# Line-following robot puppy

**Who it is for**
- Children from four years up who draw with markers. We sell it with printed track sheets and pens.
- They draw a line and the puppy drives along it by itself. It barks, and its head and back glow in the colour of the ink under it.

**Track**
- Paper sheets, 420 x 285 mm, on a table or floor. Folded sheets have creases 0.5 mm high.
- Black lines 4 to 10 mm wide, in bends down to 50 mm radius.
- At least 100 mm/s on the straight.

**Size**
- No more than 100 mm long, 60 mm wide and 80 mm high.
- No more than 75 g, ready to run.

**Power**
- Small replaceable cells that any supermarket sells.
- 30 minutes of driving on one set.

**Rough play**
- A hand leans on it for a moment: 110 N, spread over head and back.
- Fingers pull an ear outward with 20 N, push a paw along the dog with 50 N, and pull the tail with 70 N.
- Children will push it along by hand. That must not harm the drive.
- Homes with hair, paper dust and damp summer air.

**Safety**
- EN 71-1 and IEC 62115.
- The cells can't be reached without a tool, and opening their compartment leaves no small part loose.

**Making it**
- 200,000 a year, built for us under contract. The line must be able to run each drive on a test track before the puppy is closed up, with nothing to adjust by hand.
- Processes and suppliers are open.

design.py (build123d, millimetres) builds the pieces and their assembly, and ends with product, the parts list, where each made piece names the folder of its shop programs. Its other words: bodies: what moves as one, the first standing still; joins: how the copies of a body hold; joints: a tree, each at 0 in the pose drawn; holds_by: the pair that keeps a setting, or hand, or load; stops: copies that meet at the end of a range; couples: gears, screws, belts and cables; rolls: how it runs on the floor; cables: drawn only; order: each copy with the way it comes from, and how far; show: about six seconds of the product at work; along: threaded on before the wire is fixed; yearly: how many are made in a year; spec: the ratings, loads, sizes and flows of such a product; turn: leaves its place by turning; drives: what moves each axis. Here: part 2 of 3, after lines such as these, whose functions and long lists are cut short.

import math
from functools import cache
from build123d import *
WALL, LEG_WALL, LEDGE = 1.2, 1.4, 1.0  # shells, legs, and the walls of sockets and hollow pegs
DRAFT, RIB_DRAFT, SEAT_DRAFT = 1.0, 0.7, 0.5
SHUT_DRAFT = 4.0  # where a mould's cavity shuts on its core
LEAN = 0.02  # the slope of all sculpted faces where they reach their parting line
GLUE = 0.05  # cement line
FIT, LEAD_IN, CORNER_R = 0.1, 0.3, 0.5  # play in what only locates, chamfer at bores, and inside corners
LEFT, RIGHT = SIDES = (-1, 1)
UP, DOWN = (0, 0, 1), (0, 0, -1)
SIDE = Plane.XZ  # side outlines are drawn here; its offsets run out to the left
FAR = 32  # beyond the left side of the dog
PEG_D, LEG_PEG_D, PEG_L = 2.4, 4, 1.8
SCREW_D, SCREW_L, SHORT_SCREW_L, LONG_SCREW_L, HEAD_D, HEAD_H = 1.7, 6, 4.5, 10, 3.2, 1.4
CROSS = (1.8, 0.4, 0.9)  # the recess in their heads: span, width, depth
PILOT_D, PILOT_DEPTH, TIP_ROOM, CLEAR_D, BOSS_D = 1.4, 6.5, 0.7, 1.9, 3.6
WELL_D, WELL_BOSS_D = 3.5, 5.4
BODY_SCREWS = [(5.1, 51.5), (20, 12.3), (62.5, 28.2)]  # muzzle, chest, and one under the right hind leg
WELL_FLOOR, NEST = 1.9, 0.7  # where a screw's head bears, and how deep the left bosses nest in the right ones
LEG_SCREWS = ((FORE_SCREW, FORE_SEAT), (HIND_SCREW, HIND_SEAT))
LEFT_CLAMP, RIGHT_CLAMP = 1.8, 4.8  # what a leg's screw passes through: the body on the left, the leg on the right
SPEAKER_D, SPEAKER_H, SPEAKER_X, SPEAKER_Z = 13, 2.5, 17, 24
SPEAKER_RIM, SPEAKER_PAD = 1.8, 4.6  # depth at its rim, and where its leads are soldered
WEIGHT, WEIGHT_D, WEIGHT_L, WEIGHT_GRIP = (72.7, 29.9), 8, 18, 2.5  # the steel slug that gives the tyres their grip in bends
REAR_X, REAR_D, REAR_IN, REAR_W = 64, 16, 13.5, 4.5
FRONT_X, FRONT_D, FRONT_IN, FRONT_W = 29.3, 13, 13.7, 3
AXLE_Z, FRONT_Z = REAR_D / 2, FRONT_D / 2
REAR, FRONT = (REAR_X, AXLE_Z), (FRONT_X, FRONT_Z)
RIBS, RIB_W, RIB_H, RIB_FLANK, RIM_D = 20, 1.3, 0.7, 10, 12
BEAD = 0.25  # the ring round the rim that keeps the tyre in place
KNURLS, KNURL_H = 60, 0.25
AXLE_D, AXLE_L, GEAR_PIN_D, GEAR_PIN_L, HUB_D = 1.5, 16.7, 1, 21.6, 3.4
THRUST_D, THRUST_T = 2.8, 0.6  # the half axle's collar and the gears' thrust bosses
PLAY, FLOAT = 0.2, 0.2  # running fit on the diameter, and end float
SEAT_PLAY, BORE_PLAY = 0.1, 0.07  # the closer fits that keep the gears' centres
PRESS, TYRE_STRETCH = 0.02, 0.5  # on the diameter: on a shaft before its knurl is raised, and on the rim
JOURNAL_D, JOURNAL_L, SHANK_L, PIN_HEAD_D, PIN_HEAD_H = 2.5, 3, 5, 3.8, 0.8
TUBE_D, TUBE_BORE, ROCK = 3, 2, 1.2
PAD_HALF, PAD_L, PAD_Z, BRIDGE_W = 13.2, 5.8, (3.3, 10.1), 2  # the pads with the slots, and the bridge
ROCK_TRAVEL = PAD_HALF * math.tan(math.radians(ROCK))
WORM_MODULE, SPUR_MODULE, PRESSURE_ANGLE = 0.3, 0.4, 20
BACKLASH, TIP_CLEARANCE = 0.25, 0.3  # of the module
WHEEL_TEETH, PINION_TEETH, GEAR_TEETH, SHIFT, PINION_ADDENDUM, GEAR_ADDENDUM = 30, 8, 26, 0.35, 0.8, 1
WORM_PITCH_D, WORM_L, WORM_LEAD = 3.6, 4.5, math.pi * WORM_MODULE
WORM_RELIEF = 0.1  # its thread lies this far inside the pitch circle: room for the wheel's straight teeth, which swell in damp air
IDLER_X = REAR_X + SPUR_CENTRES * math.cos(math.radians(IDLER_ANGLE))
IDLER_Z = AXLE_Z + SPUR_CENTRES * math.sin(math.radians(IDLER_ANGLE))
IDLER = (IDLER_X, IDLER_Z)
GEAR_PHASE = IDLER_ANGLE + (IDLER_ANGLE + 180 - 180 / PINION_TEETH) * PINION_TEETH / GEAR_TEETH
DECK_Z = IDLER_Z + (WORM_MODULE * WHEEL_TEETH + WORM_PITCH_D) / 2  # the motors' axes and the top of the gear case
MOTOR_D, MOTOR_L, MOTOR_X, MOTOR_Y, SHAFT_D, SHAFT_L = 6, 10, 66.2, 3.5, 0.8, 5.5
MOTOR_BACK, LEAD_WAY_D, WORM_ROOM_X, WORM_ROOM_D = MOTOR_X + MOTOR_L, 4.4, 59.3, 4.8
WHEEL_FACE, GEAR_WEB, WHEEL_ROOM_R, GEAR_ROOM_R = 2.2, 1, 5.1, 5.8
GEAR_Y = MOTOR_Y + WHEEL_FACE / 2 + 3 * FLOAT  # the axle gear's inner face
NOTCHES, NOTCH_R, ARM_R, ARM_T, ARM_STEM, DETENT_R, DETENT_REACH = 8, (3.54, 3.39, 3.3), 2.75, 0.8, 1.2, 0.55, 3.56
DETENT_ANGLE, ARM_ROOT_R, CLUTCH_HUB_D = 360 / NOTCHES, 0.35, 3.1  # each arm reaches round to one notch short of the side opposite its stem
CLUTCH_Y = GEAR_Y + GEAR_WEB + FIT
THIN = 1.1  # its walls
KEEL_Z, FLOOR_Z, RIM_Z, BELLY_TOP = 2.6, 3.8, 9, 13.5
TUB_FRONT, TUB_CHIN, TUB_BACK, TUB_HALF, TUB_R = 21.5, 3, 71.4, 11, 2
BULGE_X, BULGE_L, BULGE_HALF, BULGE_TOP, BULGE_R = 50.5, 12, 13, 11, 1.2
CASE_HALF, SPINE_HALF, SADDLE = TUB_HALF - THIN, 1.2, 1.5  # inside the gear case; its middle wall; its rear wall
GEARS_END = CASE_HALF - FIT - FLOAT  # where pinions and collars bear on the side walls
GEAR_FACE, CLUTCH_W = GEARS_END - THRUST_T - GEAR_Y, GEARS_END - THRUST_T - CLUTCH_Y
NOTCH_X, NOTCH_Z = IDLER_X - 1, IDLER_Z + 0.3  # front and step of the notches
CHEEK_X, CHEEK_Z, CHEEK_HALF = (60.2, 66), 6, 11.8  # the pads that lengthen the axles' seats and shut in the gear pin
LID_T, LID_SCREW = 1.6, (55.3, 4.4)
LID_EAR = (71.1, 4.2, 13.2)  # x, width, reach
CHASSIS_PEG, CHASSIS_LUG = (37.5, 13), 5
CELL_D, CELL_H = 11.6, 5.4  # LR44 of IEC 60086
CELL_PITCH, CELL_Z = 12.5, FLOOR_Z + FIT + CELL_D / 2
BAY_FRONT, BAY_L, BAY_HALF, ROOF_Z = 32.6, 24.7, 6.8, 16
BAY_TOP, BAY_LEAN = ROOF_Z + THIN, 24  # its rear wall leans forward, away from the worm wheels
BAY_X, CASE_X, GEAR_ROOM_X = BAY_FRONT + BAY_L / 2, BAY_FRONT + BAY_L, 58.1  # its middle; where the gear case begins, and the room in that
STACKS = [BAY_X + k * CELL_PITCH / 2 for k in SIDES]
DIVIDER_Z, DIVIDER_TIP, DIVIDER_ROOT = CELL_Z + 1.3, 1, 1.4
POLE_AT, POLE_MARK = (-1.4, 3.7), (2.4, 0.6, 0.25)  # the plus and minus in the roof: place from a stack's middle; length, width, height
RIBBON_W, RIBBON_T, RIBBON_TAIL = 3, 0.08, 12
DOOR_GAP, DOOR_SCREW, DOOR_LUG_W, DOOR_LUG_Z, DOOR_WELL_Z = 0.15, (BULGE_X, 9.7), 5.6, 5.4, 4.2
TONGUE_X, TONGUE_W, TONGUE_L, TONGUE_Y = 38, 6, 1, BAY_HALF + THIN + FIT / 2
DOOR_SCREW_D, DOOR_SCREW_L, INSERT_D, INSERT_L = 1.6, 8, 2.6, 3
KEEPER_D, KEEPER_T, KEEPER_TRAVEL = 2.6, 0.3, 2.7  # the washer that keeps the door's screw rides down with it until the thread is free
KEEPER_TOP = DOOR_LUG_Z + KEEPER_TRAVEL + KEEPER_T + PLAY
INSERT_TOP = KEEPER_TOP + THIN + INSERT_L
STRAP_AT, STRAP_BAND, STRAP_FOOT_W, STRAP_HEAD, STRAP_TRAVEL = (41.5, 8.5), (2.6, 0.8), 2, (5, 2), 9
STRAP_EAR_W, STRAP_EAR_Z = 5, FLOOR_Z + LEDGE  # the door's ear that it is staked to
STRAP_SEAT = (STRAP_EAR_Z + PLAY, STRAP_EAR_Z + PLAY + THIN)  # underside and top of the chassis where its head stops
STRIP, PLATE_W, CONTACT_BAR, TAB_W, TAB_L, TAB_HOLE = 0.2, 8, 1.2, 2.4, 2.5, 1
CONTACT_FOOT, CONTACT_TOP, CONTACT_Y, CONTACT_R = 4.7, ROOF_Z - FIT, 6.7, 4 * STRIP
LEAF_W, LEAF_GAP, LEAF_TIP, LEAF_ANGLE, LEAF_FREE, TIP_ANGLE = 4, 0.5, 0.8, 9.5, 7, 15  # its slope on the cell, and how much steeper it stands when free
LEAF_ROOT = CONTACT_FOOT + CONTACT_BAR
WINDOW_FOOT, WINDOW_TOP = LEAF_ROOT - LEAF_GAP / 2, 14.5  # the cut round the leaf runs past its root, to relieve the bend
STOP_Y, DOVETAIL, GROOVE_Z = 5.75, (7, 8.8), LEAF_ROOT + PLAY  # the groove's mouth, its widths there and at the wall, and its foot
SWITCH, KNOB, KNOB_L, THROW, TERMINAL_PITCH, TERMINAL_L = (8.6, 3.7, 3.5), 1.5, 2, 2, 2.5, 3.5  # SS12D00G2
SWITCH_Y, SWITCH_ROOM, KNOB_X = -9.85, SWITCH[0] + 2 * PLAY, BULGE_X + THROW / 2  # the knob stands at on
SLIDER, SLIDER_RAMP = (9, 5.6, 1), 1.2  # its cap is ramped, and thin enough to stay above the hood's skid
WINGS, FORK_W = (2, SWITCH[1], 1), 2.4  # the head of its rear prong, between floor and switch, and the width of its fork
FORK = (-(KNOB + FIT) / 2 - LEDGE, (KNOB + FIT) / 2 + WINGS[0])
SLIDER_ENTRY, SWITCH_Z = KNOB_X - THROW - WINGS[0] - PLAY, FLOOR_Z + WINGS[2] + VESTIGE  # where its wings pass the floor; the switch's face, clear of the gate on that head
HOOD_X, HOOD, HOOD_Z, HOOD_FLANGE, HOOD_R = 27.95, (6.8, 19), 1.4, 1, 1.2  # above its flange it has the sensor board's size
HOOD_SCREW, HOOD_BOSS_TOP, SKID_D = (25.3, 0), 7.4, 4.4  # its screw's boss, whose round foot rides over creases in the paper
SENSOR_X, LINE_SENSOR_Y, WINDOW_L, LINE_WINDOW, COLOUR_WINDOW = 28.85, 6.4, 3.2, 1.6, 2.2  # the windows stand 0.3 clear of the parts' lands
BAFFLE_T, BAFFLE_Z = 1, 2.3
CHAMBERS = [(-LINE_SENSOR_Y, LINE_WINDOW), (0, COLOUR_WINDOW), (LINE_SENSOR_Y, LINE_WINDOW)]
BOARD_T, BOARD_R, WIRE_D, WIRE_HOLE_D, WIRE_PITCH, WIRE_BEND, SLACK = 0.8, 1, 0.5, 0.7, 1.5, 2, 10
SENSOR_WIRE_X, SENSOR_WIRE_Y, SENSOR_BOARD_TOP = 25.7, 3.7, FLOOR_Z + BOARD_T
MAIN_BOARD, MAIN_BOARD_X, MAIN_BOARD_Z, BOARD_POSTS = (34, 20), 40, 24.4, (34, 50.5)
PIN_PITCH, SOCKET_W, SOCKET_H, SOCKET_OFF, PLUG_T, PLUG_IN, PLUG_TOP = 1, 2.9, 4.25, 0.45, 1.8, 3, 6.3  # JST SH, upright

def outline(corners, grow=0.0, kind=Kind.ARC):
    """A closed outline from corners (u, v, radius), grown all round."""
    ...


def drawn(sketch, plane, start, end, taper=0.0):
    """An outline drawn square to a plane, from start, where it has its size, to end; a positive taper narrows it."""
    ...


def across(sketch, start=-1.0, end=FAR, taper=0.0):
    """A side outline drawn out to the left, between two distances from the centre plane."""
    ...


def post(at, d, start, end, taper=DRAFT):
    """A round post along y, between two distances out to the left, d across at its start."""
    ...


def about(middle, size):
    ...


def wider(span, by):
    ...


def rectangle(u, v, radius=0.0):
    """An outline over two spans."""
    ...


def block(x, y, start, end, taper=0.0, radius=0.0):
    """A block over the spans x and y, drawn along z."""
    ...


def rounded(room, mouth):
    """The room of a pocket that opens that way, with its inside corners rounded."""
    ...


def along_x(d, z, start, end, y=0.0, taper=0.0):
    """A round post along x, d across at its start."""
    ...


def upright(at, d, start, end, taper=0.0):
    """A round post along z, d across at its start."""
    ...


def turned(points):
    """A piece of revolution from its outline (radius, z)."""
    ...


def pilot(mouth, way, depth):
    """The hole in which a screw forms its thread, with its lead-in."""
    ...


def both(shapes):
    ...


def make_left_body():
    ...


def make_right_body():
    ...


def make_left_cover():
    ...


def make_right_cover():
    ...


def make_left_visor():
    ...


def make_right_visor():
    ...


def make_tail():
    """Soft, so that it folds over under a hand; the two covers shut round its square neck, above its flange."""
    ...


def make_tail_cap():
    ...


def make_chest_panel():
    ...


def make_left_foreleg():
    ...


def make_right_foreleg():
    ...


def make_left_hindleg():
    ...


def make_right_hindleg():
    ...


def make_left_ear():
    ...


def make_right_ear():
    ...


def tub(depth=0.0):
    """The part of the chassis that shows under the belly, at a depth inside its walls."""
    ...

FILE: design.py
def bay():
    """The room for the cells, open below, with the grooves for the contacts."""
    lean = Vector(1, 0, 0).rotate(Axis.Y, -BAY_LEAN)
    slope = Plane(Vector(STACKS[1], 0, CELL_Z) + lean * (CELL_D / 2 + PLAY), z_dir=lean)
    ribbon_way = block(about(BAY_X, CELL_PITCH), about(0, RIBBON_W + 2 * LEAD_IN), FLOOR_Z, ROOF_Z, SEAT_DRAFT)
    with BuildPart() as divider:  # keeps the cans of the two stacks from touching
        with BuildSketch(SIDE):
            (a, b), (c, d) = about(BAY_X, DIVIDER_TIP), about(BAY_X, DIVIDER_ROOT)
            Polygon((a, DIVIDER_Z), (b, DIVIDER_Z), (d, ROOF_Z), (c, ROOF_Z), align=None)
        extrude(amount=BAY_HALF, both=True)
        add(ribbon_way, mode=Mode.SUBTRACT)
    with BuildPart() as marks:
        length, width, height = POLE_MARK
        with BuildSketch(Plane.XY.offset(ROOF_Z)):
            for x, minus in zip(STACKS, SIDES):
                with Locations(*[(x + POLE_AT[0], side * POLE_AT[1]) for side in SIDES]):
                    Rectangle(length, width)
                with Locations((x + POLE_AT[0], -minus * POLE_AT[1])):
                    Rectangle(width, length)
        extrude(amount=-height)
    with BuildPart() as part:
        add(rounded(block(about(BAY_X, BAY_L), about(0, 2 * STOP_Y), FLOOR_Z, ROOF_Z, SEAT_DRAFT).split(slope, Keep.BOTTOM), DOWN))
        add([divider.part, marks.part], mode=Mode.SUBTRACT)
        add(block(about(BAY_X, BAY_L), about(0, 2 * BAY_HALF), FLOOR_Z, GROOVE_Z, SEAT_DRAFT, CORNER_R))
        add(block(about(BAY_X, BAY_L - PLAY), about(0, 2 * STOP_Y + LEDGE), GROOVE_Z, GROOVE_Z + LEDGE, 30, 2 * CORNER_R))  # lead-in for the cells
        flank = [(DOVETAIL[0] / 2, CELL_H - CORNER_R), (DOVETAIL[0] / 2, STOP_Y), (DOVETAIL[1] / 2, BAY_HALF)]
        for x in STACKS:
            dovetail = outline([*[(x + u, v, 0) for u, v in flank], *[(x - u, v, 0) for u, v in reversed(flank)]])
            add(both([drawn(dovetail, Plane.XY, FLOOR_Z, ROOF_Z, SEAT_DRAFT)]))
    return part.part


def notch(step, foot, gap=0.0):
    """The stepped outline of the notches through which axles and gear pin are laid in, and of the fingers that close them."""
    lean = lambda z: (z - AXLE_Z) * math.tan(math.radians(SEAT_DRAFT)) - gap
    front, (middle, back) = NOTCH_X, about(REAR_X, AXLE_D + SEAT_PLAY)
    return outline([(middle - lean(foot), foot, 0), (back + lean(foot), foot, 0), (back + lean(DECK_Z), DECK_Z, 0),
                    (front - lean(DECK_Z), DECK_Z, 0), (front - lean(step), step, 0), (middle - lean(step), step, 0)])


def axle_way():
    """The notch with the half axles' seats at its foot."""
    with BuildPart() as part:
        with BuildSketch(SIDE):
            add(notch(NOTCH_Z, AXLE_Z))
            with Locations(REAR):
                Circle((AXLE_D + SEAT_PLAY) / 2)
        extrude(amount=CHEEK_HALF + FLOAT, both=True)
    return part.part


def door_lug(grow=0.0):
    """The lug that takes the door's screw; its pocket is open to the bay and to the side."""
    x, y = DOOR_SCREW
    span = (BAY_HALF - THIN, y + DOOR_LUG_W) if grow else (BAY_HALF + DOOR_GAP, y + DOOR_LUG_W / 2)
    return block(about(x, DOOR_LUG_W + 2 * grow), span, KEEL_Z, DOOR_LUG_Z, 0, 2 * CORNER_R)


def strap_ear(grow=0.0):
    """The door's ear for the strap; its pocket is open to the bay and to the side."""
    span = (BAY_HALF - THIN, TUB_HALF + THIN) if grow else (BAY_HALF + DOOR_GAP, TUB_HALF - 2 * DOOR_GAP)
    return block(about(STRAP_AT[0], STRAP_EAR_W + 2 * grow), span, KEEL_Z, STRAP_SEAT[0] if grow else STRAP_EAR_Z)


def sensor_well():
    """The pocket for sensor board and hood, the way for the hood's boss, and the room under the front axle's bridge."""
    x, boss = HOOD_SCREW[0], BOSS_D + 2 * PLAY
    under_bridge = block(about(FRONT_X, BRIDGE_W + FIT), about(0, 2 * TUB_HALF), RIM_Z, KEEL_Z, -SHUT_DRAFT)
    return [block(about(HOOD_X, HOOD[0] + PLAY), about(0, HOOD[1] + PLAY), KEEL_Z, SENSOR_BOARD_TOP, 0, BOARD_R),
            block((x - boss / 2, x + boss), about(0, boss), KEEL_Z, HOOD_BOSS_TOP, RIB_DRAFT, boss / 2 - FIT),
            under_bridge & block(about(FRONT_X, PAD_L), about(0, 2 * (CASE_HALF + PLAY)), KEEL_Z, RIM_Z, RIB_DRAFT)]


def chassis_hollows():
    """What is cored from below."""
    door = [block(about(BAY_X, BAY_L), about(0, 2 * BAY_HALF), KEEL_Z, FLOOR_Z, 0, CORNER_R), door_lug(DOOR_GAP), strap_ear(DOOR_GAP),
            block(about(STRAP_AT[0], STRAP_BAND[0] + PLAY), about(STRAP_AT[1], STRAP_BAND[1] + PLAY), KEEL_Z, RIM_Z),
            block(about(TONGUE_X, TONGUE_W + 2 * DOOR_GAP), (0, -TONGUE_Y), KEEL_Z, FLOOR_Z + THIN + FIT),
            upright(DOOR_SCREW, KEEPER_D + PLAY, KEEPER_TOP, DOOR_LUG_Z, -RIB_DRAFT), upright(DOOR_SCREW, CLEAR_D, KEEPER_TOP, INSERT_TOP - INSERT_L)]
    slider = [block(wider((SLIDER_ENTRY + FORK[0], KNOB_X + FORK[1]), FIT), about(SWITCH_Y, FORK_W + PLAY), KEEL_Z, SWITCH_Z),
              block(about(SLIDER_ENTRY + FORK[1] - WINGS[0] / 2, WINGS[0] + PLAY), about(SWITCH_Y, WINGS[1] + FIT), KEEL_Z, FLOOR_Z)]
    tabs = [block(about(x, TAB_W + PLAY), (CONTACT_Y - TAB_HOLE, BAY_HALF), FLOOR_Z, BAY_TOP, SEAT_DRAFT) for x in STACKS]
    return [bay(), *door, *sensor_well(), *slider, *both(tabs)]


def side_holes():
    """The left slot for the front axle, and the hole for the body's peg."""
    with BuildSketch() as axle, Locations(FRONT):
        SlotOverall(TUBE_D + 2 * ROCK_TRAVEL, TUBE_D + PLAY, rotation=90)
    return [across(axle.sketch, CASE_HALF - FLOAT), post(CHASSIS_PEG, PEG_D + PLAY, CASE_HALF - FLOAT, FAR, 0)]


def gear_room():
    """The left half of the gear case, with the bay for its worm wheel and the sump for its axle gear."""
    with BuildPart() as part:
        add(rounded(block((GEAR_ROOM_X, TUB_BACK - SADDLE), (-CASE_HALF, -SPINE_HALF), DECK_Z, FLOOR_Z, SEAT_DRAFT), UP))
        add(post(REAR, 2 * GEAR_ROOM_R, GEAR_Y - LEAD_IN, GEARS_END - FIT, 0).split(Plane.XY.offset(FLOOR_Z + LEDGE), Keep.BOTTOM))
        add(post(IDLER, 2 * WHEEL_ROOM_R, SPINE_HALF + LEDGE / 2, GEAR_Y, 0))
        add(block((IDLER_X - WHEEL_ROOM_R, IDLER_X), (-GEAR_Y, -SPINE_HALF - LEDGE / 2), IDLER_Z, DECK_Z, -SEAT_DRAFT))
    return part.part

def make_chassis():
    peg_x, peg_z = CHASSIS_PEG
    in_wall = TUB_HALF - THIN / 2
    with BuildPart() as parapet:  # the bulge's wall, carried up to the edge of the body
        add(block(about(BULGE_X, BULGE_L), about(0, 2 * BULGE_HALF), RIM_Z, BULGE_TOP, RIB_DRAFT, BULGE_R))
        add(block(about(BULGE_X, SWITCH_ROOM), about(0, 2 * (BULGE_HALF - THIN)), RIM_Z, BULGE_TOP, -RIB_DRAFT, CORNER_R / 2), mode=Mode.SUBTRACT)
        split(bisect_by=Plane((0, CASE_HALF, RIM_Z), z_dir=(0, 1, -LEAN)))
    with BuildPart() as tower:  # over the hood's boss
        add(block((TUB_FRONT, HOOD_SCREW[0] + BOSS_D / 2), about(0, BOSS_D + 2 * THIN), HOOD_BOSS_TOP + WALL, FLOOR_Z, -RIB_DRAFT))
        add(tub(THIN / 2), mode=Mode.INTERSECT)
    sump = post(REAR, 2 * (GEAR_ROOM_R + LEDGE), GEAR_Y - LEAD_IN - LEDGE, GEARS_END + LEDGE, 0).split(Plane.XY.offset(FLOOR_Z), Keep.BOTTOM)
    with BuildPart() as part:
        # Tub, battery bay and gear case
        add(tub())
        add(tub(THIN).split(Plane.YZ.offset(CASE_X - PLAY), Keep.BOTTOM), mode=Mode.SUBTRACT)
        add(block(about(BAY_X, BAY_L + 2 * THIN), about(0, 2 * (BAY_HALF + THIN)), FLOOR_Z, BAY_TOP, SEAT_DRAFT, CORNER_R + THIN))
        add(block((CASE_X - PLAY, TUB_BACK), about(0, 2 * TUB_HALF), RIM_Z, DECK_Z, SEAT_DRAFT, TUB_R))
        add(block((IDLER_X - WHEEL_ROOM_R - THIN, GEAR_ROOM_X), about(0, 2 * (GEAR_Y + 2 * THIN)), DECK_Z, ROOF_Z, -RIB_DRAFT))
        add(both([sump, upright((LID_SCREW[0], -LID_SCREW[1]), BOSS_D, DECK_Z, ROOF_Z, -RIB_DRAFT)]))
        add(both([gear_room()]), mode=Mode.SUBTRACT)
        # Cross wall, and what the sensor board is clamped against
        add(block((BAY_FRONT - THIN, BAY_FRONT), about(0, 2 * in_wall), FLOOR_Z, RIM_Z, RIB_DRAFT))
        add([tower.part, block((FRONT_X + TUBE_D / 2 + PLAY, BAY_FRONT), about(0, BOSS_D + 2 * THIN), FLOOR_Z, RIM_Z, RIB_DRAFT)])
        # Seat and boss for the door's screw, and the main board's posts
        add(block(about(BULGE_X, BULGE_L - 2 * THIN), (BAY_HALF, BULGE_HALF - THIN / 2), FLOOR_Z, DOOR_LUG_Z + THIN))
        # Ahead of it, the seat that stops the head of the door's strap
        add(block((STRAP_AT[0] - STRAP_EAR_W / 2 - THIN, BULGE_X - BULGE_L / 2 + 2 * THIN), (BAY_HALF, TUB_HALF - THIN / 2), FLOOR_Z, STRAP_SEAT[1]))
        add(upright(DOOR_SCREW, WELL_BOSS_D, DOOR_LUG_Z, INSERT_TOP, RIB_DRAFT))
        add([upright((x, 0), BOSS_D, MAIN_BOARD_Z, ROOF_Z + THIN / 2, -DRAFT) for x in BOARD_POSTS])
        # The switch stands on a ledge at each end of the wings' way
        ledges = ((BULGE_X - (SWITCH_ROOM + THIN) / 2, SLIDER_ENTRY), (KNOB_X + FORK[1] + FIT, BULGE_X + (SWITCH_ROOM + THIN) / 2))
        add([block(x, about(SWITCH_Y, SWITCH[1] + THIN), FLOOR_Z, SWITCH_Z) for x in ledges])
        # On each side: the parapet, the front axle's pad, the lug for the body's peg, and the half axle's cheek
        add(both([parapet.part, *[block(about(FRONT_X, PAD_L), (CASE_HALF + FIT, PAD_HALF), RIM_Z, z, RIB_DRAFT) for z in PAD_Z],
                  block(about(peg_x, CHASSIS_LUG), (CASE_HALF, TUB_HALF), RIM_Z, peg_z + CHASSIS_LUG / 2, RIB_DRAFT),
                  *[block(CHEEK_X, (in_wall, CHEEK_HALF), RIM_Z, z, RIB_DRAFT) for z in (CHEEK_Z, NOTCH_Z)]]))
        add(chassis_hollows() + both(side_holes()), mode=Mode.SUBTRACT)
        # The bridge, and the rocker under it that rests on the front axle
        add(block(about(FRONT_X, BRIDGE_W), about(0, 2 * in_wall), RIM_Z, PAD_Z[1]))
        add(along_x(2 * (RIM_Z - FRONT_Z) - TUBE_D, RIM_Z, *about(FRONT_X, BRIDGE_W)))
        # Seats of axles, gear pin and motors
        add(axle_way(), mode=Mode.SUBTRACT)
        with BuildSketch(SIDE), Locations((IDLER_X, IDLER_Z + GEAR_PIN_D / 2)):
            SlotCenterToCenter(GEAR_PIN_D, GEAR_PIN_D + GLUE, rotation=90)
        extrude(amount=GEAR_PIN_L / 2 + FIT, both=True, mode=Mode.SUBTRACT)
        add(both([along_x(MOTOR_D + GLUE, DECK_Z, MOTOR_X - FIT, TUB_BACK, MOTOR_Y)]), mode=Mode.SUBTRACT)
        # Holes for the door's insert, and for the screws of hood, gear cover and main board
        add([upright(DOOR_SCREW, INSERT_D, INSERT_TOP, INSERT_TOP - INSERT_L), upright(HOOD_SCREW, CLEAR_D, HOOD_BOSS_TOP, RIM_Z)], mode=Mode.SUBTRACT)
        add(both([pilot((*LID_SCREW, DECK_Z), DOWN, DECK_Z - CELL_Z - CELL_D / 4)]), mode=Mode.SUBTRACT)
        add([pilot((x, 0, MAIN_BOARD_Z), DOWN, SHORT_SCREW_L - BOARD_T + TIP_ROOM) for x in BOARD_POSTS], mode=Mode.SUBTRACT)
    return part.part


def motor_room():
    """Under the gear cover: the left worm, its motor, and the way out for the motor's leads."""
    return [along_x(WORM_ROOM_D, DECK_Z, WORM_ROOM_X, MOTOR_X, -MOTOR_Y),
            along_x(MOTOR_D + GLUE, DECK_Z, MOTOR_X - FIT, MOTOR_BACK + FIT, -MOTOR_Y),
            along_x(LEAD_WAY_D, DECK_Z, MOTOR_BACK, MOTOR_BACK + 2 * THIN, -MOTOR_Y)]


def make_gear_cover():
    ear_x, ear_w, ear_reach = LID_EAR
    edge = -TUB_HALF - FIT
    with BuildPart() as part:
        # Humps over worm and motor
        add(along_x(WORM_ROOM_D + 2 * THIN, DECK_Z, WORM_ROOM_X - THIN, MOTOR_X, -MOTOR_Y))
        add(along_x(MOTOR_D + 2 * THIN, DECK_Z, MOTOR_X - THIN, MOTOR_BACK + THIN, -MOTOR_Y))
        split(bisect_by=Plane.XY.offset(DECK_Z))
        split(bisect_by=SIDE)
        # Plate, and the ear that the body holds
        add(block((CASE_X - PLAY, ear_x), (0, edge), DECK_Z, DECK_Z + LID_T))
        add(block((LID_SCREW[0] - BOSS_D / 2 - LEAD_IN, CASE_X), (0, -GEAR_Y - 2 * THIN), DECK_Z, DECK_Z + LID_T))
        add(block(about(ear_x, ear_w), (0, -ear_reach), DECK_Z, DECK_Z + LID_T))
        # Fingers that hold gear pin and axle down, in the middle wall and in the side wall
        with BuildPart():
            add(across(notch(IDLER_Z + (GEAR_PIN_D + GLUE) / 2, AXLE_Z + (AXLE_D + SEAT_PLAY) / 2, GLUE), 0))
            add([block((CASE_X, TUB_BACK), y, DECK_Z, AXLE_Z, SEAT_DRAFT) for y in (about(0, 2 * (SPINE_HALF - FIT)), (FIT + GLUE - CASE_HALF, edge))],
                mode=Mode.INTERSECT)
        add([*motor_room(), upright((LID_SCREW[0], -LID_SCREW[1]), CLEAR_D, DECK_Z, DECK_Z + LID_T)], mode=Mode.SUBTRACT)
        mirror(about=SIDE)
    return part.part


def make_battery_door():
    """Hooked in by a tongue on the left, and screwed through a lug on the right."""
    with BuildPart() as part:
        add(block(about(BAY_X, BAY_L - 2 * DOOR_GAP), about(0, 2 * (BAY_HALF - DOOR_GAP)), KEEL_Z, FLOOR_Z, 0, CORNER_R))
        add([door_lug(), block(about(DOOR_SCREW[0], DOOR_LUG_W), (0, DOOR_SCREW[1]), KEEL_Z, FLOOR_Z)])
        add([strap_ear(), block(about(STRAP_AT[0], STRAP_EAR_W), (0, STRAP_AT[1]), KEEL_Z, FLOOR_Z)])
        add(block(about(TONGUE_X, TONGUE_W), (0, PLAY - TONGUE_Y), KEEL_Z, FLOOR_Z))
        add(block(about(TONGUE_X, TONGUE_W), (-BAY_HALF, -TONGUE_Y - TONGUE_L), FLOOR_Z, FLOOR_Z + THIN - FIT))
        add([upright(DOOR_SCREW, WELL_D, KEEL_Z, DOOR_WELL_Z), upright(DOOR_SCREW, CLEAR_D, KEEL_Z, DOOR_LUG_Z)], mode=Mode.SUBTRACT)
        # The hole for the strap's foot, and the recess in which that is upset
        add([block(about(STRAP_AT[0], STRAP_FOOT_W + room), about(STRAP_AT[1], STRAP_BAND[1] + room), KEEL_Z, top)
             for room, top in ((PLAY, STRAP_EAR_Z), (LEDGE, FLOOR_Z))], mode=Mode.SUBTRACT)
    return part.part


def make_door_strap():
    """It slides up into the dog as the door closes. Its foot is drawn as it is before it is upset."""
    (x, y), (width, thick), (head_w, head_h) = STRAP_AT, STRAP_BAND, STRAP_HEAD
    head = STRAP_SEAT[1] + STRAP_TRAVEL
    with BuildPart() as part:
        add(block(about(x, STRAP_FOOT_W), about(y, thick), KEEL_Z, STRAP_EAR_Z))
        add(block(about(x, width), about(y, thick), STRAP_EAR_Z, head))
        add(block(about(x, head_w), about(y, thick), head, head + head_h))
    return part.part


def leaf_length():
    """The leaf's flat, from its root to the knee that lies on the cell."""
    a, both_radii = math.radians(LEAF_ANGLE), 2 * CONTACT_R + STRIP
    return (CONTACT_Y - STRIP - CELL_H - both_radii * (1 - math.cos(a))) / math.sin(a)


def contact(span, bent):
    """Drawn on the bay's left wall: one plate, or two a span apart. The leaves rise from the bay's mouth; the tabs are bent over the roof."""
    a, b, radius, y = math.radians(LEAF_ANGLE), math.radians(TIP_ANGLE), CONTACT_R + STRIP / 2, STRIP / 2 - CONTACT_Y
    lead, turn = radius * math.tan(a / 2), radius * math.tan((a + b) / 2)
    root = Vector(y, LEAF_ROOT + lead)
    knee = root + Vector(math.sin(a), math.cos(a)) * (lead + leaf_length() + turn)
    leaf = [(y, CONTACT_FOOT), root, knee, knee + Vector(-math.sin(b), math.cos(b)) * (turn + LEAF_TIP)]
    over = BAY_TOP + STRIP / 2
    tab = [(y, CONTACT_TOP), *([(y, over), (y + radius + TAB_L, over)] if bent else [(y, over + radius * (math.pi / 2 - 1) + TAB_L)])]
    with BuildPart() as part:
        add(block(about(0, span + PLATE_W), about(y, STRIP), CONTACT_FOOT, LEAF_ROOT))
        for x in sorted(set(about(0, span))):
            add(block(about(x, PLATE_W), about(y, STRIP), LEAF_ROOT, CONTACT_TOP))
            add(block(about(x, LEAF_W + 2 * LEAF_GAP), about(y, 2 * STRIP), WINDOW_FOOT, WINDOW_TOP), mode=Mode.SUBTRACT)
            for line, width in ((leaf, LEAF_W), (tab, TAB_W)):
                with BuildSketch(Plane.YZ.offset(x)):
                    with BuildLine():
                        FilletPolyline(*line, radius=radius) if len(line) > 2 else Line(*line)
                    trace(line_width=STRIP)
                extrude(amount=width / 2, both=True)
    return part.part


def make_end_contact(bent=True):
    return contact(0, bent)


def make_link_contact(bent=True):
    return contact(CELL_PITCH, bent)


def make_slider():
    """The switch's cap; z = 0 lies on the floor. Its wings go up through a keyhole ahead of its travel, and the knob in its fork then keeps it from going back."""
    length, width, thick = SLIDER
    top = KEEL_Z - FIT - FLOOR_Z
    with BuildPart() as part:
        with BuildSketch(SIDE):
            half = [(length / 2, top), (length / 2, top - LEAD_IN), (length / 2 - SLIDER_RAMP, top - thick)]
            Polygon(*half, *[(-x, z) for x, z in reversed(half)], align=None)
        extrude(amount=width / 2, both=True)
        add(block(FORK, about(0, FORK_W), top, WINGS[2]))
        add(block((FORK[1] - WINGS[0], FORK[1]), about(0, WINGS[1]), 0, WINGS[2]))
        add(block(about(0, KNOB + FIT), about(0, WINGS[1]), WINGS[2], WINGS[2] - KNOB_L), mode=Mode.SUBTRACT)
    return part.part


def hood_windows():
    """Two for each chamber, on either side of its baffle."""
    return [block(about(SENSOR_X, WINDOW_L), about(y + side * (BAFFLE_T + width) / 2, width), FLOOR_Z, BAFFLE_Z) for y, width in CHAMBERS for side in SIDES]


def make_sensor_hood():
    """Three chambers: a line sensor's on each side, and the colour sensor's in the middle. The strip ahead of them lies lower, under the leads' joints."""
    x, y = about(HOOD_X, HOOD[0]), about(0, HOOD[1])
    with BuildPart() as part:
        with BuildSketch(Plane.XY.offset(HOOD_Z)):
            add(rectangle(wider(x, LEAD_IN), wider(y, HOOD_FLANGE), HOOD_R))
            with Locations(HOOD_SCREW):
                Circle(SKID_D / 2)
        extrude(amount=KEEL_Z - HOOD_Z)
        fillet(part.edges().group_by(Axis.Z)[0], HOOD_R / 2)
        add(block((2 * SENSOR_X - x[1], x[1]), y, KEEL_Z, FLOOR_Z, 0, BOARD_R))
        add(upright(HOOD_SCREW, BOSS_D, KEEL_Z, HOOD_BOSS_TOP, RIB_DRAFT))
        add([block(about(SENSOR_X, WINDOW_L), about(y, 2 * width + BAFFLE_T), BAFFLE_Z, HOOD_Z) for y, width in CHAMBERS] + hood_windows(), mode=Mode.SUBTRACT)
        add(pilot((*HOOD_SCREW, HOOD_BOSS_TOP), DOWN, HOOD_BOSS_TOP - HOOD_Z), mode=Mode.SUBTRACT)
    return part.part


def make_weight():
    return turned(pin_outline(WEIGHT_D, WEIGHT_L, CORNER_R))


# ---------------------------------------------------------------- gears and wheels, each along its own z, which points away from the centre plane


def gear_outline(module, teeth, shift=0.0, addendum=1.0, mate_addendum=1.0):
    """Involute teeth, the first on the x axis."""
    pressure, pitch = math.radians(PRESSURE_ANGLE), module * teeth / 2
    base, tip, root = pitch * math.cos(pressure), pitch + module * (addendum + shift), pitch - module * (mate_addendum + TIP_CLEARANCE - shift)
    involute = lambda r: math.tan(math.acos(min(base / r, 1))) - math.acos(min(base / r, 1))
    half = lambda r: (math.pi / 2 + 2 * shift * math.tan(pressure) - BACKLASH / 2) / teeth + involute(pitch) - involute(r)
    start = max(base, root)
    with BuildSketch() as sketch:
        with BuildLine():
            for k in range(teeth):
                at = lambda r, side, step=0: Vector(r, 0).rotate(Axis.Z, 360 * (k + step) / teeth + side * math.degrees(half(r)))
                for side in (-1, 1):
                    ThreePointArc(at(start, side), at((start + tip) / 2, side), at(tip, side))
                    if root < start:
                        Line(at(root, side), at(start, side))
                Line(at(tip, -1), at(tip, 1))
                Line(at(root, 1), at(root, -1, 1))
        make_face()
    return sketch.sketch


def chamfered_bore(d, start, end, mouths=2):
    """A bore along z, with a lead-in at its start or at both ends."""
    r, lead = d / 2, LEAD_IN / 2
    far = [(r, end - lead), (r + lead, end)] if mouths == 2 else [(r, end)]
    return turned([(0, start), (r + lead, start), (r, start + lead), *far, (0, end)])


def make_worm():
    """One start, right-handed; z = 0 lies in its middle. It is pressed on until the shaft's end meets the floor of its bore."""
    pitch, flank = WORM_PITCH_D / 2 - WORM_RELIEF, math.tan(math.radians(PRESSURE_ANGLE))
    half = lambda r: (WORM_LEAD + BACKLASH * WORM_MODULE) / 4 + (r - pitch) * flank
    root, past = pitch - (1 + TIP_CLEARANCE) * WORM_MODULE, pitch + WORM_MODULE + 0.05
    with BuildPart() as groove:
        with BuildLine() as turn:
            Helix(WORM_LEAD, WORM_LEAD, pitch)
        with BuildSketch(Plane.XZ):
            Polygon((root, -half(root)), (past, -half(past)), (past, half(past)), (root, half(root)), align=None)
        sweep(path=turn.line, is_frenet=True)
    with BuildPart() as part:
        Cylinder(pitch + WORM_MODULE, WORM_L, rotation=(0, 0, 45))
        for k in range(-3, 3):
            add(Pos(0, 0, k * WORM_LEAD) * groove.part, mode=Mode.SUBTRACT)
        add(chamfered_bore(SHAFT_D - PRESS, -WORM_L / 2, IDLER_X - MOTOR_X + SHAFT_L, 1), mode=Mode.SUBTRACT)
    return part.part


def make_compound_gear():
    """Worm wheel and pinion in one; z = 0 lies in the middle of the wheel."""
    inner, outer = SPINE_HALF + FLOAT - MOTOR_Y, GEARS_END - MOTOR_Y
    with BuildPart() as part:
        extrude(gear_outline(WORM_MODULE, WHEEL_TEETH).rotate(Axis.Z, 90), amount=WHEEL_FACE / 2, both=True)
        extrude(gear_outline(SPUR_MODULE, PINION_TEETH, SHIFT, PINION_ADDENDUM, GEAR_ADDENDUM), amount=outer)
        add(upright((0, 0), THRUST_D, 0, inner))
        add(chamfered_bore(GEAR_PIN_D + BORE_PLAY, inner, outer), mode=Mode.SUBTRACT)
    return part.part


def make_axle_gear():
    """Free on the half axle, with the notched pocket for the clutch; z = 0 lies on the web's inner face."""
    inner = SPINE_HALF + FLOAT - GEAR_Y
    with BuildPart() as part:
        extrude(gear_outline(SPUR_MODULE, GEAR_TEETH, -SHIFT, GEAR_ADDENDUM, PINION_ADDENDUM), amount=GEAR_FACE)
        with BuildSketch(Plane.XY.offset(GEAR_WEB)):
            with BuildLine():
                for k in range(NOTCHES):
                    for side in SIDES:
                        ThreePointArc(*[Vector(r, 0).rotate(Axis.Z, DETENT_ANGLE * (k + side * step / 4)) for step, r in enumerate(NOTCH_R)])
            make_face()
        extrude(amount=GEAR_FACE, mode=Mode.SUBTRACT)
        add(upright((0, 0), THRUST_D + PLAY, inner, 0, -RIB_DRAFT))
        add(chamfered_bore(AXLE_D + BORE_PLAY, inner, GEAR_WEB), mode=Mode.SUBTRACT)
    return part.part


def make_clutch():
    """A hub that is pressed on the half axle's knurl up to its collar, and two arms, one for each way, whose noses lie in the axle gear's notches."""
    with BuildPart() as part:
        with BuildSketch() as sketch:
            Circle(ARM_R + ARM_T / 2)
            Circle(ARM_R - ARM_T / 2, mode=Mode.SUBTRACT)
            Polygon((0, 0), *[Vector(2 * ARM_R, 0).rotate(Axis.Z, side * DETENT_ANGLE) for side in SIDES], align=None, mode=Mode.SUBTRACT)
            with Locations(*[Vector(DETENT_REACH - DETENT_R, 0).rotate(Axis.Z, side * DETENT_ANGLE) for side in SIDES]):
                Circle(DETENT_R)
            Rectangle(ARM_R, ARM_STEM, align=(Align.MAX, Align.CENTER))
            Circle(CLUTCH_HUB_D / 2)
            fillet(sketch.vertices().filter_by_position(Axis.X, -ARM_R, 0), ARM_ROOT_R)
        extrude(amount=CLUTCH_W)
        add(chamfered_bore(AXLE_D - PRESS, 0, CLUTCH_W), mode=Mode.SUBTRACT)
    return part.part


def pin_outline(d, length, point=0.15):
    return [(0, 0), (d / 2 - point, 0), (d / 2, point), (d / 2, length - point), (d / 2 - point, length), (0, length)]


def half_axle_outline():
    """A pin with a collar; z = 0 lies at its inner end."""
    pin, top = pin_outline(AXLE_D, AXLE_L), GEARS_END - FLOAT
    return [*pin[:3], (AXLE_D / 2, top - THRUST_T), (THRUST_D / 2, top - THRUST_T), (THRUST_D / 2, top), (AXLE_D / 2, top), *pin[3:]]


def make_half_axle():
    return turned(half_axle_outline())


def make_front_axle():
    with BuildPart() as part:
        Cylinder(TUBE_D / 2, 2 * PAD_HALF)
        Cylinder(TUBE_BORE / 2, 2 * PAD_HALF, mode=Mode.SUBTRACT)
    return part.part


def make_gear_pin():
    return turned(pin_outline(GEAR_PIN_D, GEAR_PIN_L, FIT))


def wheel_pin_outline():
    """Shank, journal and head; z = 0 lies at the shoulder."""
    top, shank = JOURNAL_L + PIN_HEAD_H, (TUBE_BORE + PRESS) / 2
    return [(0, -SHANK_L), (shank - LEAD_IN / 2, -SHANK_L), (shank, LEAD_IN - SHANK_L), (shank, 0), (JOURNAL_D / 2, 0),
            (JOURNAL_D / 2, JOURNAL_L), (PIN_HEAD_D / 2, JOURNAL_L), (PIN_HEAD_D / 2, top - LEAD_IN), (PIN_HEAD_D / 2 - LEAD_IN, top), (0, top)]


def make_wheel_pin():
    return turned(wheel_pin_outline())


def make_rear_hub():
    """Boss, web and rim; z = 0 lies in the middle of the rim. It is pressed on until the axle's end meets the floor of its bore."""
    inner, half, rim = CHEEK_HALF + FLOAT - REAR_IN - REAR_W / 2, REAR_W / 2, RIM_D / 2
    hole, floor = (AXLE_D - PRESS) / 2, AXLE_L + FLOAT - REAR_IN - half
    face = [(HUB_D / 2 + FIT, THIN / 2), (rim - THIN - GLUE, THIN / 2), (rim - THIN, half), (rim - LEAD_IN, half), (rim, half - LEAD_IN), (rim, 2 * BEAD)]
    return turned([(hole + LEAD_IN, inner), (HUB_D / 2, inner), *[(r, -z) for r, z in face], (rim + BEAD, 0), *reversed(face), (HUB_D / 2, half), (0, half),
                   (0, floor), (hole, floor), (hole, inner + LEAD_IN)])


def make_tyre():
    """Two rows of cross ribs, half a pitch apart."""
    with BuildPart() as part:
        for way in (1, -1):
            with BuildSketch():
                with PolarLocations(REAR_D / 2 - RIB_H, RIBS, 90 / RIBS * (1 - way)):
                    Trapezoid(RIB_W + 3 * RIB_H * math.tan(math.radians(RIB_FLANK)), 3 * RIB_H, 90 - RIB_FLANK, rotation=-90)
                Circle(REAR_D / 2, mode=Mode.INTERSECT)
                Circle(REAR_D / 2 - RIB_H)
                Circle((RIM_D - TYRE_STRETCH) / 2, mode=Mode.SUBTRACT)
            extrude(amount=way * REAR_W / 2)
        bore = (RIM_D - TYRE_STRETCH) / 2
        add(turned([(bore, -2 * BEAD), (bore + BEAD, 0), (bore, 2 * BEAD)]), mode=Mode.SUBTRACT)
    return part.part


def make_front_wheel():
    """Hard and finely knurled, so that it slides sideways in a bend; z = 0 lies in the middle of the rim."""
    half, rim, bore = FRONT_W / 2, FRONT_D / 2 - KNURL_H - THIN, (JOURNAL_D + PLAY) / 2
    inner = PAD_HALF + FLOAT / 2 - FRONT_IN - half
    outer, hub = inner + JOURNAL_L - FLOAT, bore + THIN
    with BuildPart() as part:
        with BuildSketch():
            Polygon(*[Vector(FRONT_D / 2 - KNURL_H * (k % 2), 0).rotate(Axis.Z, 180 * k / KNURLS) for k in range(2 * KNURLS)], align=None)
            Circle(rim, mode=Mode.SUBTRACT)
        extrude(amount=half, both=True)
        add(turned([(bore + LEAD_IN, inner), (hub, inner), (hub, -THIN / 2), (rim, -THIN / 2), (rim, THIN / 2), (hub, THIN / 2), (hub, outer),
                    (bore + LEAD_IN, outer), (bore, outer - LEAD_IN), (bore, inner + LEAD_IN)]))
    return part.part


# ---------------------------------------------------------------- boards; places are x and y from a board's middle

SENSOR_WIRES = ["LEFT", "GND", "RED", "GREEN", "BLUE", "COLOUR", "+3V3", "RIGHT"]
SENSOR_HOLES = sorted((SENSOR_WIRE_X - HOOD_X, side * (SENSOR_WIRE_Y + k * WIRE_PITCH)) for side in SIDES for k in range(len(SENSOR_WIRES) // 2))
# The main board's sockets: pins, place and turn
SOCKETS = {"supply": (3, (6.5, -7), 0), "left motor": (2, (13.6, -7), 0), "right motor": (2, (13.6, 7), 180), "speaker": (2, (-8.1, 7), 180),
           "sensors": (len(SENSOR_WIRES), (-14, 0), 90)}


def main_board_outline():
    return rectangle(about(0, MAIN_BOARD[0]), about(0, MAIN_BOARD[1]), BOARD_R)


def sensor_board_outline():
    """Notched for the hood's boss."""
    x, notch_d = HOOD_SCREW[0] - HOOD_X, BOSS_D + PLAY / 2
    with BuildSketch() as sketch:
        RectangleRounded(*HOOD, BOARD_R)
        with Locations((x - notch_d / 2, 0)):
            SlotCenterToCenter(notch_d, notch_d, mode=Mode.SUBTRACT)
    return sketch.sketch


def board(edge, holes, d):
    with BuildPart() as part:
        with BuildSketch():
            add(edge)
            with Locations(*holes):
                Circle(d / 2, mode=Mode.SUBTRACT)
        extrude(amount=BOARD_T)
    return part.part


def make_main_board():
    return board(main_board_outline(), [(x - MAIN_BOARD_X, 0) for x in BOARD_POSTS], CLEAR_D)


def make_sensor_board():
    return board(sensor_board_outline(), SENSOR_HOLES, WIRE_HOLE_D)


# ---------------------------------------------------------------- bought parts


def pan_head(shank, height):
    """A screw from the outline of its shank, with a cross recess."""
    span, width, depth = CROSS
    with BuildPart() as part:
        add(turned([*shank, (HEAD_D / 2, 0), (HEAD_D / 2, height - 0.6), (1.1, height), (0, height)]))
        for plane in (Plane.XZ, Plane.YZ):
            with BuildSketch(plane):
                Polygon((-span / 2, height), (-width / 2, height - depth), (width / 2, height - depth), (span / 2, height), align=None)
            extrude(amount=width / 2, both=True, mode=Mode.SUBTRACT)
    return part.part


def tapping_screw(length):
    return pan_head([(0, -length), (0.15, -length), (SCREW_D / 2, 0.8 * SCREW_D - length), (SCREW_D / 2, 0)], HEAD_H)


def make_screw():
    return tapping_screw(SCREW_L)


def make_short_screw():
    return tapping_screw(SHORT_SCREW_L)


def make_long_screw():
    return tapping_screw(LONG_SCREW_L)


def make_door_screw():
    r = DOOR_SCREW_D / 2
    return pan_head([(0, -DOOR_SCREW_L), (r - 0.2, -DOOR_SCREW_L), (r, 0.2 - DOOR_SCREW_L), (r, 0)], 1.3)


def make_door_insert():
    return turned([(DOOR_SCREW_D / 2, -INSERT_L), (INSERT_D / 2, -INSERT_L), (INSERT_D / 2, 0), (DOOR_SCREW_D / 2, 0)])


def make_keeper():
    return turned([(DOOR_SCREW_D / 2, 0), (KEEPER_D / 2, 0), (KEEPER_D / 2, KEEPER_T), (DOOR_SCREW_D / 2, KEEPER_T)])


def make_pull_ribbon():
    """Fast on the bay's rear wall; it runs over both stacks, round the front one, and its tail lies on the door."""
    r, (front, rear) = (CELL_D + RIBBON_T) / 2, STACKS
    wall = CASE_X - (CELL_Z - FLOOR_Z) * math.tan(math.radians(SEAT_DRAFT)) - RIBBON_T / 2
    radius, top, low = wall - rear, CELL_Z + wall - rear - PLAY / 2, CELL_Z - r
    with BuildPart() as part:
        with BuildSketch(SIDE):
            with BuildLine():
                FilletPolyline((wall, FLOOR_Z + LEAD_IN), (wall, top), (front - radius, top), (front - radius, low), (front + RIBBON_TAIL, low),
                               radius=[radius, r - FIT, r - FIT])
            trace(line_width=RIBBON_T)
        extrude(amount=RIBBON_W / 2, both=True)
    return part.part


def plug_nose(pins, thick=PLUG_T):
    """What goes into a socket, with the ribs that key it; z = 0 lies on the board."""
    length = pins * PIN_PITCH
    with BuildPart() as part:
        add(block(about(0, length + 0.4), about(SOCKET_OFF, thick), SOCKET_H - PLUG_IN, SOCKET_H))
        add(block(about(0, length + 1), (SOCKET_OFF, SOCKET_OFF + thick / 2), SOCKET_H - PLUG_IN, SOCKET_H))
    return part.part


def socket(pins):
    with BuildPart() as part:
        add(block(about(0, (pins + 2) * PIN_PITCH), about(SOCKET_OFF, SOCKET_W), 0, SOCKET_H))
        add(plug_nose(pins, PLUG_T - 2 * PRESS), mode=Mode.SUBTRACT)
    return part.part


def plug(pins):
    with BuildPart() as part:
        add([plug_nose(pins), block(about(0, (pins + 1) * PIN_PITCH), about(SOCKET_OFF, SOCKET_W - FIT), SOCKET_H, PLUG_TOP)])
    return part.part


def make_lead_socket():
    return socket(SOCKETS["speaker"][0])


def make_supply_socket():
    return socket(SOCKETS["supply"][0])


def make_sensor_socket():
    return socket(SOCKETS["sensors"][0])


def make_lead_plug():
    return plug(SOCKETS["speaker"][0])


def make_supply_plug():
    return plug(SOCKETS["supply"][0])


def make_sensor_plug():
    return plug(SOCKETS["sensors"][0])


def make_cell():
    """The can, which is plus, lies at z = 0."""
    r = CELL_D / 2
    return turned([(0, 0), (r - 0.3, 0), (r, 0.3), (r, CELL_H - 0.9), (r - 0.5, CELL_H - 0.4), (r - 1.3, CELL_H - 0.4), (r - 1.5, CELL_H), (0, CELL_H)])


def make_motor_case():
    """Its front face lies at z = 0, and the shaft points along +z."""
    r = MOTOR_D / 2
    return turned([(0, -MOTOR_L), (r, -MOTOR_L), (r, -0.2), (r - 0.2, 0), (SHAFT_D / 2 + 0.03, 0), (SHAFT_D / 2 + 0.03, 1 - MOTOR_L), (0, 1 - MOTOR_L)])


def make_motor_shaft():
    return turned([(0, 1.1 - MOTOR_L), (SHAFT_D / 2, 1.1 - MOTOR_L), (SHAFT_D / 2, SHAFT_L - 0.1), (SHAFT_D / 2 - 0.1, SHAFT_L), (0, SHAFT_L)])


def make_speaker():
    """Its face lies at z = 0, and its magnet toward +z."""
    r = SPEAKER_D / 2
    return turned([(0, 0.4), (r - 0.8, 0.4), (r - 0.8, 0), (r, 0), (r, SPEAKER_RIM), (r - 3, SPEAKER_RIM), (r - 3, SPEAKER_H), (0, SPEAKER_H)])


def make_switch_case():
    """Its face lies at z = 0, and the knob points along -z."""
    with BuildPart() as part:
        add(block(about(0, SWITCH[0]), about(0, SWITCH[1]), 0, SWITCH[2]))
        add(block(about(0, KNOB + THROW), about(0, KNOB + 0.1), 0, 1), mode=Mode.SUBTRACT)
        add(block(about(0, 2 * KNOB + THROW), about(0, 1.7 * KNOB + 0.1), 0.4, 1.6), mode=Mode.SUBTRACT)
        add([block(about(k * TERMINAL_PITCH, 0.5), about(0, 0.3), SWITCH[2], SWITCH[2] + TERMINAL_L) for k in (-1, 0, 1)])
    return part.part


def make_switch_knob():
    with BuildPart() as part:
        add([block(about(0, KNOB), about(0, KNOB), -KNOB_L, 1), block(about(0, 2 * KNOB), about(0, 1.7 * KNOB), 0.45, 1.55)])
    return part.part


# ---------------------------------------------------------------- assembly


def outward(at, out, side, spin=0.0):
    """A place out from the centre plane on that side, with z pointing away from it."""
    return Plane((at[0], side * out, at[1]), x_dir=(math.cos(math.radians(spin)), 0, math.sin(math.radians(spin))), z_dir=(0, side, 0)).location


def forward(x, side):
    """A place on a motor's axis, with z pointing to the nose."""
    return Plane((x, side * MOTOR_Y, DECK_Z), x_dir=(0, 0, -1), z_dir=(-1, 0, 0)).location

def on_main_board(name):
    """The place of a socket and its plug."""
    _, (x, y), turn = SOCKETS[name]
    return Location((MAIN_BOARD_X + x, y, MAIN_BOARD_Z + BOARD_T), (0, 0, turn))


PAIRS = ("left motor", "right motor", "speaker")

if __name__ == "__main__":
    screw, short_screw, long_screw, cell, end_contact = make_screw(), make_short_screw(), make_long_screw(), make_cell(), make_end_contact()
    motor_case, motor_shaft, worm, compound_gear, axle_gear = make_motor_case(), make_motor_shaft(), make_worm(), make_compound_gear(), make_axle_gear()
    half_axle, rear_hub, tyre, front_wheel, wheel_pin = make_half_axle(), make_rear_hub(), make_tyre(), make_front_wheel(), make_wheel_pin()
    clutch, lead_socket, lead_plug = make_clutch(), make_lead_socket(), make_lead_plug()
    assembly = Compound(children=[
        Location() * make_chassis(),  # Chassis-1
        Location() * make_gear_cover(),  # Gear cover-1
        Location() * make_battery_door(),  # Battery door-1
        Location() * make_door_strap(),  # Door strap-1
        Location() * make_left_body(),  # Left body-1
        Location() * make_right_body(),  # Right body-1
        Location() * make_chest_panel(),  # Chest panel-1
        Location() * make_left_cover(),  # Left cover-1
        Location() * make_right_cover(),  # Right cover-1
        Location() * make_left_visor(),  # Left visor-1
        Location() * make_right_visor(),  # Right visor-1
        Location() * make_left_ear(),  # Left ear-1
        Location() * make_right_ear(),  # Right ear-1
        Location() * make_tail(),  # Tail-1
        Location() * make_tail_cap(),  # Tail cap-1
        Location() * make_left_foreleg(),  # Left foreleg-1
        Location() * make_right_foreleg(),  # Right foreleg-1
        Location() * make_left_hindleg(),  # Left hindleg-1
        Location() * make_right_hindleg(),  # Right hindleg-1
        *[forward(MOTOR_X, side) * motor_case for side in SIDES],  # Motor case
        *[forward(MOTOR_X, side) * motor_shaft for side in SIDES],  # Motor shaft
        *[forward(IDLER_X, side) * worm for side in SIDES],  # Worm
        *[outward(IDLER, MOTOR_Y, side) * compound_gear for side in SIDES],  # Compound gear
        outward(IDLER, -GEAR_PIN_L / 2, RIGHT) * make_gear_pin(),  # Gear pin-1
        *[outward(REAR, GEAR_Y, side, GEAR_PHASE) * axle_gear for side in SIDES],  # Axle gear
        *[outward(REAR, CLUTCH_Y, side, GEAR_PHASE) * clutch for side in SIDES],  # Clutch
        *[outward(REAR, FLOAT, side) * half_axle for side in SIDES],  # Half axle
        *[outward(REAR, REAR_IN + REAR_W / 2, side) * rear_hub for side in SIDES],  # Rear hub
        *[outward(REAR, REAR_IN + REAR_W / 2, side, -90) * tyre for side in SIDES],  # Tyre
        outward(FRONT, 0, RIGHT) * make_front_axle(),  # Front axle-1
        *[outward(FRONT, FRONT_IN + FRONT_W / 2, side) * front_wheel for side in SIDES],  # Front wheel
        *[outward(FRONT, PAD_HALF, side) * wheel_pin for side in SIDES],  # Wheel pin
        *[Location((x, 0, 0)) * end_contact for x in STACKS],  # End contact
        Location((BAY_X, 0, 0), (0, 0, 180)) * make_link_contact(),  # Link contact-1
        *[outward((x, CELL_Z), y, minus) * cell for x, minus in zip(STACKS, SIDES) for y in (-CELL_H, 0)],  # Cell
        Location() * make_pull_ribbon(),  # Pull ribbon-1
        outward(WEIGHT, -WEIGHT_L / 2, RIGHT) * make_weight(),  # Weight-1
        Location((BULGE_X, SWITCH_Y, SWITCH_Z)) * make_switch_case(),  # Switch case-1
        Location((KNOB_X, SWITCH_Y, SWITCH_Z)) * make_switch_knob(),  # Switch knob-1
        Location((KNOB_X, SWITCH_Y, FLOOR_Z)) * make_slider(),  # Slider-1
        Location() * make_sensor_hood(),  # Sensor hood-1
        Location((HOOD_X, 0, FLOOR_Z)) * make_sensor_board(),  # Sensor board-1
        Location((MAIN_BOARD_X, 0, MAIN_BOARD_Z)) * make_main_board(),  # Main board-1
        *[on_main_board(name) * lead_socket for name in PAIRS],  # Lead socket
        *[on_main_board(name) * lead_plug for name in PAIRS],  # Lead plug
        on_main_board("supply") * make_supply_socket(),  # Supply socket-1
        on_main_board("supply") * make_supply_plug(),  # Supply plug-1
        on_main_board("sensors") * make_sensor_socket(),  # Sensor socket-1
        on_main_board("sensors") * make_sensor_plug(),  # Sensor plug-1
        Location((SPEAKER_X, 0, SPEAKER_Z), (0, 90, 0)) * make_speaker(),  # Speaker-1
        *[outward(at, WELL_FLOOR, RIGHT) * screw for at in BODY_SCREWS],  # Body screw
        *[outward(at, LEFT_CLAMP - seat, RIGHT) * screw for at, seat in LEG_SCREWS],  # Left leg screw
        *[outward(at, seat + RIGHT_CLAMP, RIGHT) * long_screw for at, seat in LEG_SCREWS],  # Right leg screw
        *[Location((LID_SCREW[0], side * LID_SCREW[1], DECK_Z + LID_T)) * screw for side in SIDES],  # Cover screw
        Location((*DOOR_SCREW, DOOR_WELL_Z), (180, 0, 0)) * make_door_screw(),  # Door screw-1
        Location((*DOOR_SCREW, INSERT_TOP)) * make_door_insert(),  # Door insert-1
        Location((*DOOR_SCREW, DOOR_LUG_Z + KEEPER_TRAVEL)) * make_keeper(),  # Keeper-1
        *[Location((x, 0, MAIN_BOARD_Z + BOARD_T)) * short_screw for x in BOARD_POSTS],  # Board screw
        Location((*HOOD_SCREW, HOOD_BOSS_TOP + WALL)) * screw,  # Sensor screw-1
    ])


def made(name, material, finish, **more):
    return {name: {"folder": name.lower().replace(" ", "_"), "material": material, "finish": finish, **more}}


def put(*copies, way=UP, travel=30):
    return {"put": list(copies), "from": list(way), "travel": travel}


def wire(colour, *stations):
    return {"d": WIRE_D, "finish": f"{colour} plastic", "through": [["frame", [round(v, 2) for v in at], list(way)] for at, way in stations]}


def plug_pin(name, k):
    """Where the lead of pin k, counted from 0, leaves its plug."""
    return tuple((on_main_board(name) * Location(((k - (SOCKETS[name][0] - 1) / 2) * PIN_PITCH, SOCKET_OFF, PLUG_TOP))).position)


def into_plug(name, k, x, y):
    """A lead's last stations: it rises at x, y and arches over into its plug."""
    end = Vector(plug_pin(name, k))
    over = end - Vector(x, y, end.Z)
    return ((x, y, end.Z), UP), (tuple(end - over / 2 + Vector(0, 0, over.length / 2)), tuple(round(v, 2) for v in over.normalized())), (tuple(end), DOWN)


def motor_lead(side, k):
    """From the motor's rear cap, forward along the gear cover, and up behind the main board; lead 0 is the inner one."""
    start, beside, level = side * (MOTOR_Y + (0.5 - k) * PIN_PITCH), side * (CASE_HALF - 1.6 + k * PIN_PITCH), DECK_Z + LID_T + WIRE_D
    rise = MAIN_BOARD_X + MAIN_BOARD[0] / 2 + LEDGE
    return wire(("blue", "red")[k], ((MOTOR_BACK, start, DECK_Z), (1, 0, 0)),
                ((MOTOR_BACK + WIRE_BEND + 0.3 + 0.5 * k, (start + beside) / 2, (DECK_Z + level) / 2), (0, side, 0.4)), ((MOTOR_BACK, beside, level), (-1, 0, 0)),
                ((rise + WIRE_BEND, beside, level), (-1, 0, 0)), ((rise, beside, level + WIRE_BEND), UP),
                *into_plug("left motor" if side == LEFT else "right motor", k, rise, beside))


def supply_lead(colour, k, *start):
    """On from its start, up past the main board's left edge, and in over the board, clear of the ledge that carries the cover."""
    x, edge = plug_pin("supply", k)[0], -MAIN_BOARD[1] / 2
    return wire(colour, *start, ((x, edge - WIRE_D, MAIN_BOARD_Z), UP), *into_plug("supply", k, x, edge + WIRE_D / 2))


def speaker_lead(k):
    """It arches up into the head, and is long enough to be plugged with the chest panel held beside the body."""
    x, y, z = plug_pin("speaker", k)
    rise, pad = SPEAKER_X + SPEAKER_RIM + WIRE_BEND + k * PIN_PITCH, SPEAKER_Z + (0.5 - k) * WIRE_PITCH
    return wire("white", ((SPEAKER_X + SPEAKER_RIM, SPEAKER_PAD, pad), (1, 0, 0)), ((rise, y, pad + 2 * WIRE_BEND), UP), ((rise, y, z + SLACK), UP),
                (((rise + x) / 2, y, z + SLACK + (x - rise) / 2), (1, 0, 0)), ((x, y, z + SLACK), DOWN), ((x, y, z), DOWN))


def sensor_lead(k, colour):
    """Up past the front axle, and round the main board's front edge."""
    x, y = SENSOR_WIRE_X, SENSOR_HOLES[k][1]
    rise, row = MAIN_BOARD_X - MAIN_BOARD[0] / 2 - LEDGE, plug_pin("sensors", k)[1]
    return wire(colour, ((x, y, SENSOR_BOARD_TOP), UP), ((x, y, BELLY_TOP), UP), ((rise, row, MAIN_BOARD_Z), UP), *into_plug("sensors", k, rise, row))


TAB_Y, TAB_Z, TERMINAL_Z = CONTACT_Y - 2.2, BAY_TOP + STRIP, SWITCH_Z + SWITCH[2] + TERMINAL_L
NAMED = ((1, "left", LEFT), (2, "right", RIGHT))
CONTACTS = (("End contact-1", LEFT), ("End contact-2", LEFT), ("Link contact-1", RIGHT))
WHITE, BLACK, MILKY = "white plastic", "black plastic", "#e4e4ec plastic"
MOTOR = "coreless DC motor 6 x 10, 6 V 0.15 W, 160 ohm, 17000 rpm, with knurled shaft"
CONNECTORS = {"Lead": "speaker", "Supply": "supply", "Sensor": "sensors"}
PLUGGED = [("Lead", 1), ("Lead", 2), ("Lead", 3), ("Supply", 1), ("Sensor", 1)]
SLIDE_SWITCH = "slide switch SS12D00G2, SPDT, 50 V 0.5 A"

product = {
    "name": "Line-following robot puppy",
    "yearly": 200000,
    "pieces": {
        **made("Chassis", "ABS", WHITE), **made("Gear cover", "ABS", WHITE), **made("Battery door", "ABS", WHITE), **made("Door strap", "PA6", WHITE),
        **made("Left body", "ABS", WHITE), **made("Right body", "ABS", WHITE), **made("Chest panel", "ABS", WHITE),
        **made("Left cover", "ABS", MILKY), **made("Right cover", "ABS", MILKY),  # a translucent grade (MABS) that glows in the lamps' colour
        **made("Left visor", "ABS", BLACK), **made("Right visor", "ABS", BLACK),
        **made("Left ear", "ABS", BLACK), **made("Right ear", "ABS", BLACK), **made("Tail", "TPU", MILKY), **made("Tail cap", "TPU", BLACK),
        **made("Left foreleg", "ABS", WHITE), **made("Right foreleg", "ABS", WHITE), **made("Left hindleg", "ABS", WHITE), **made("Right hindleg", "ABS", WHITE),
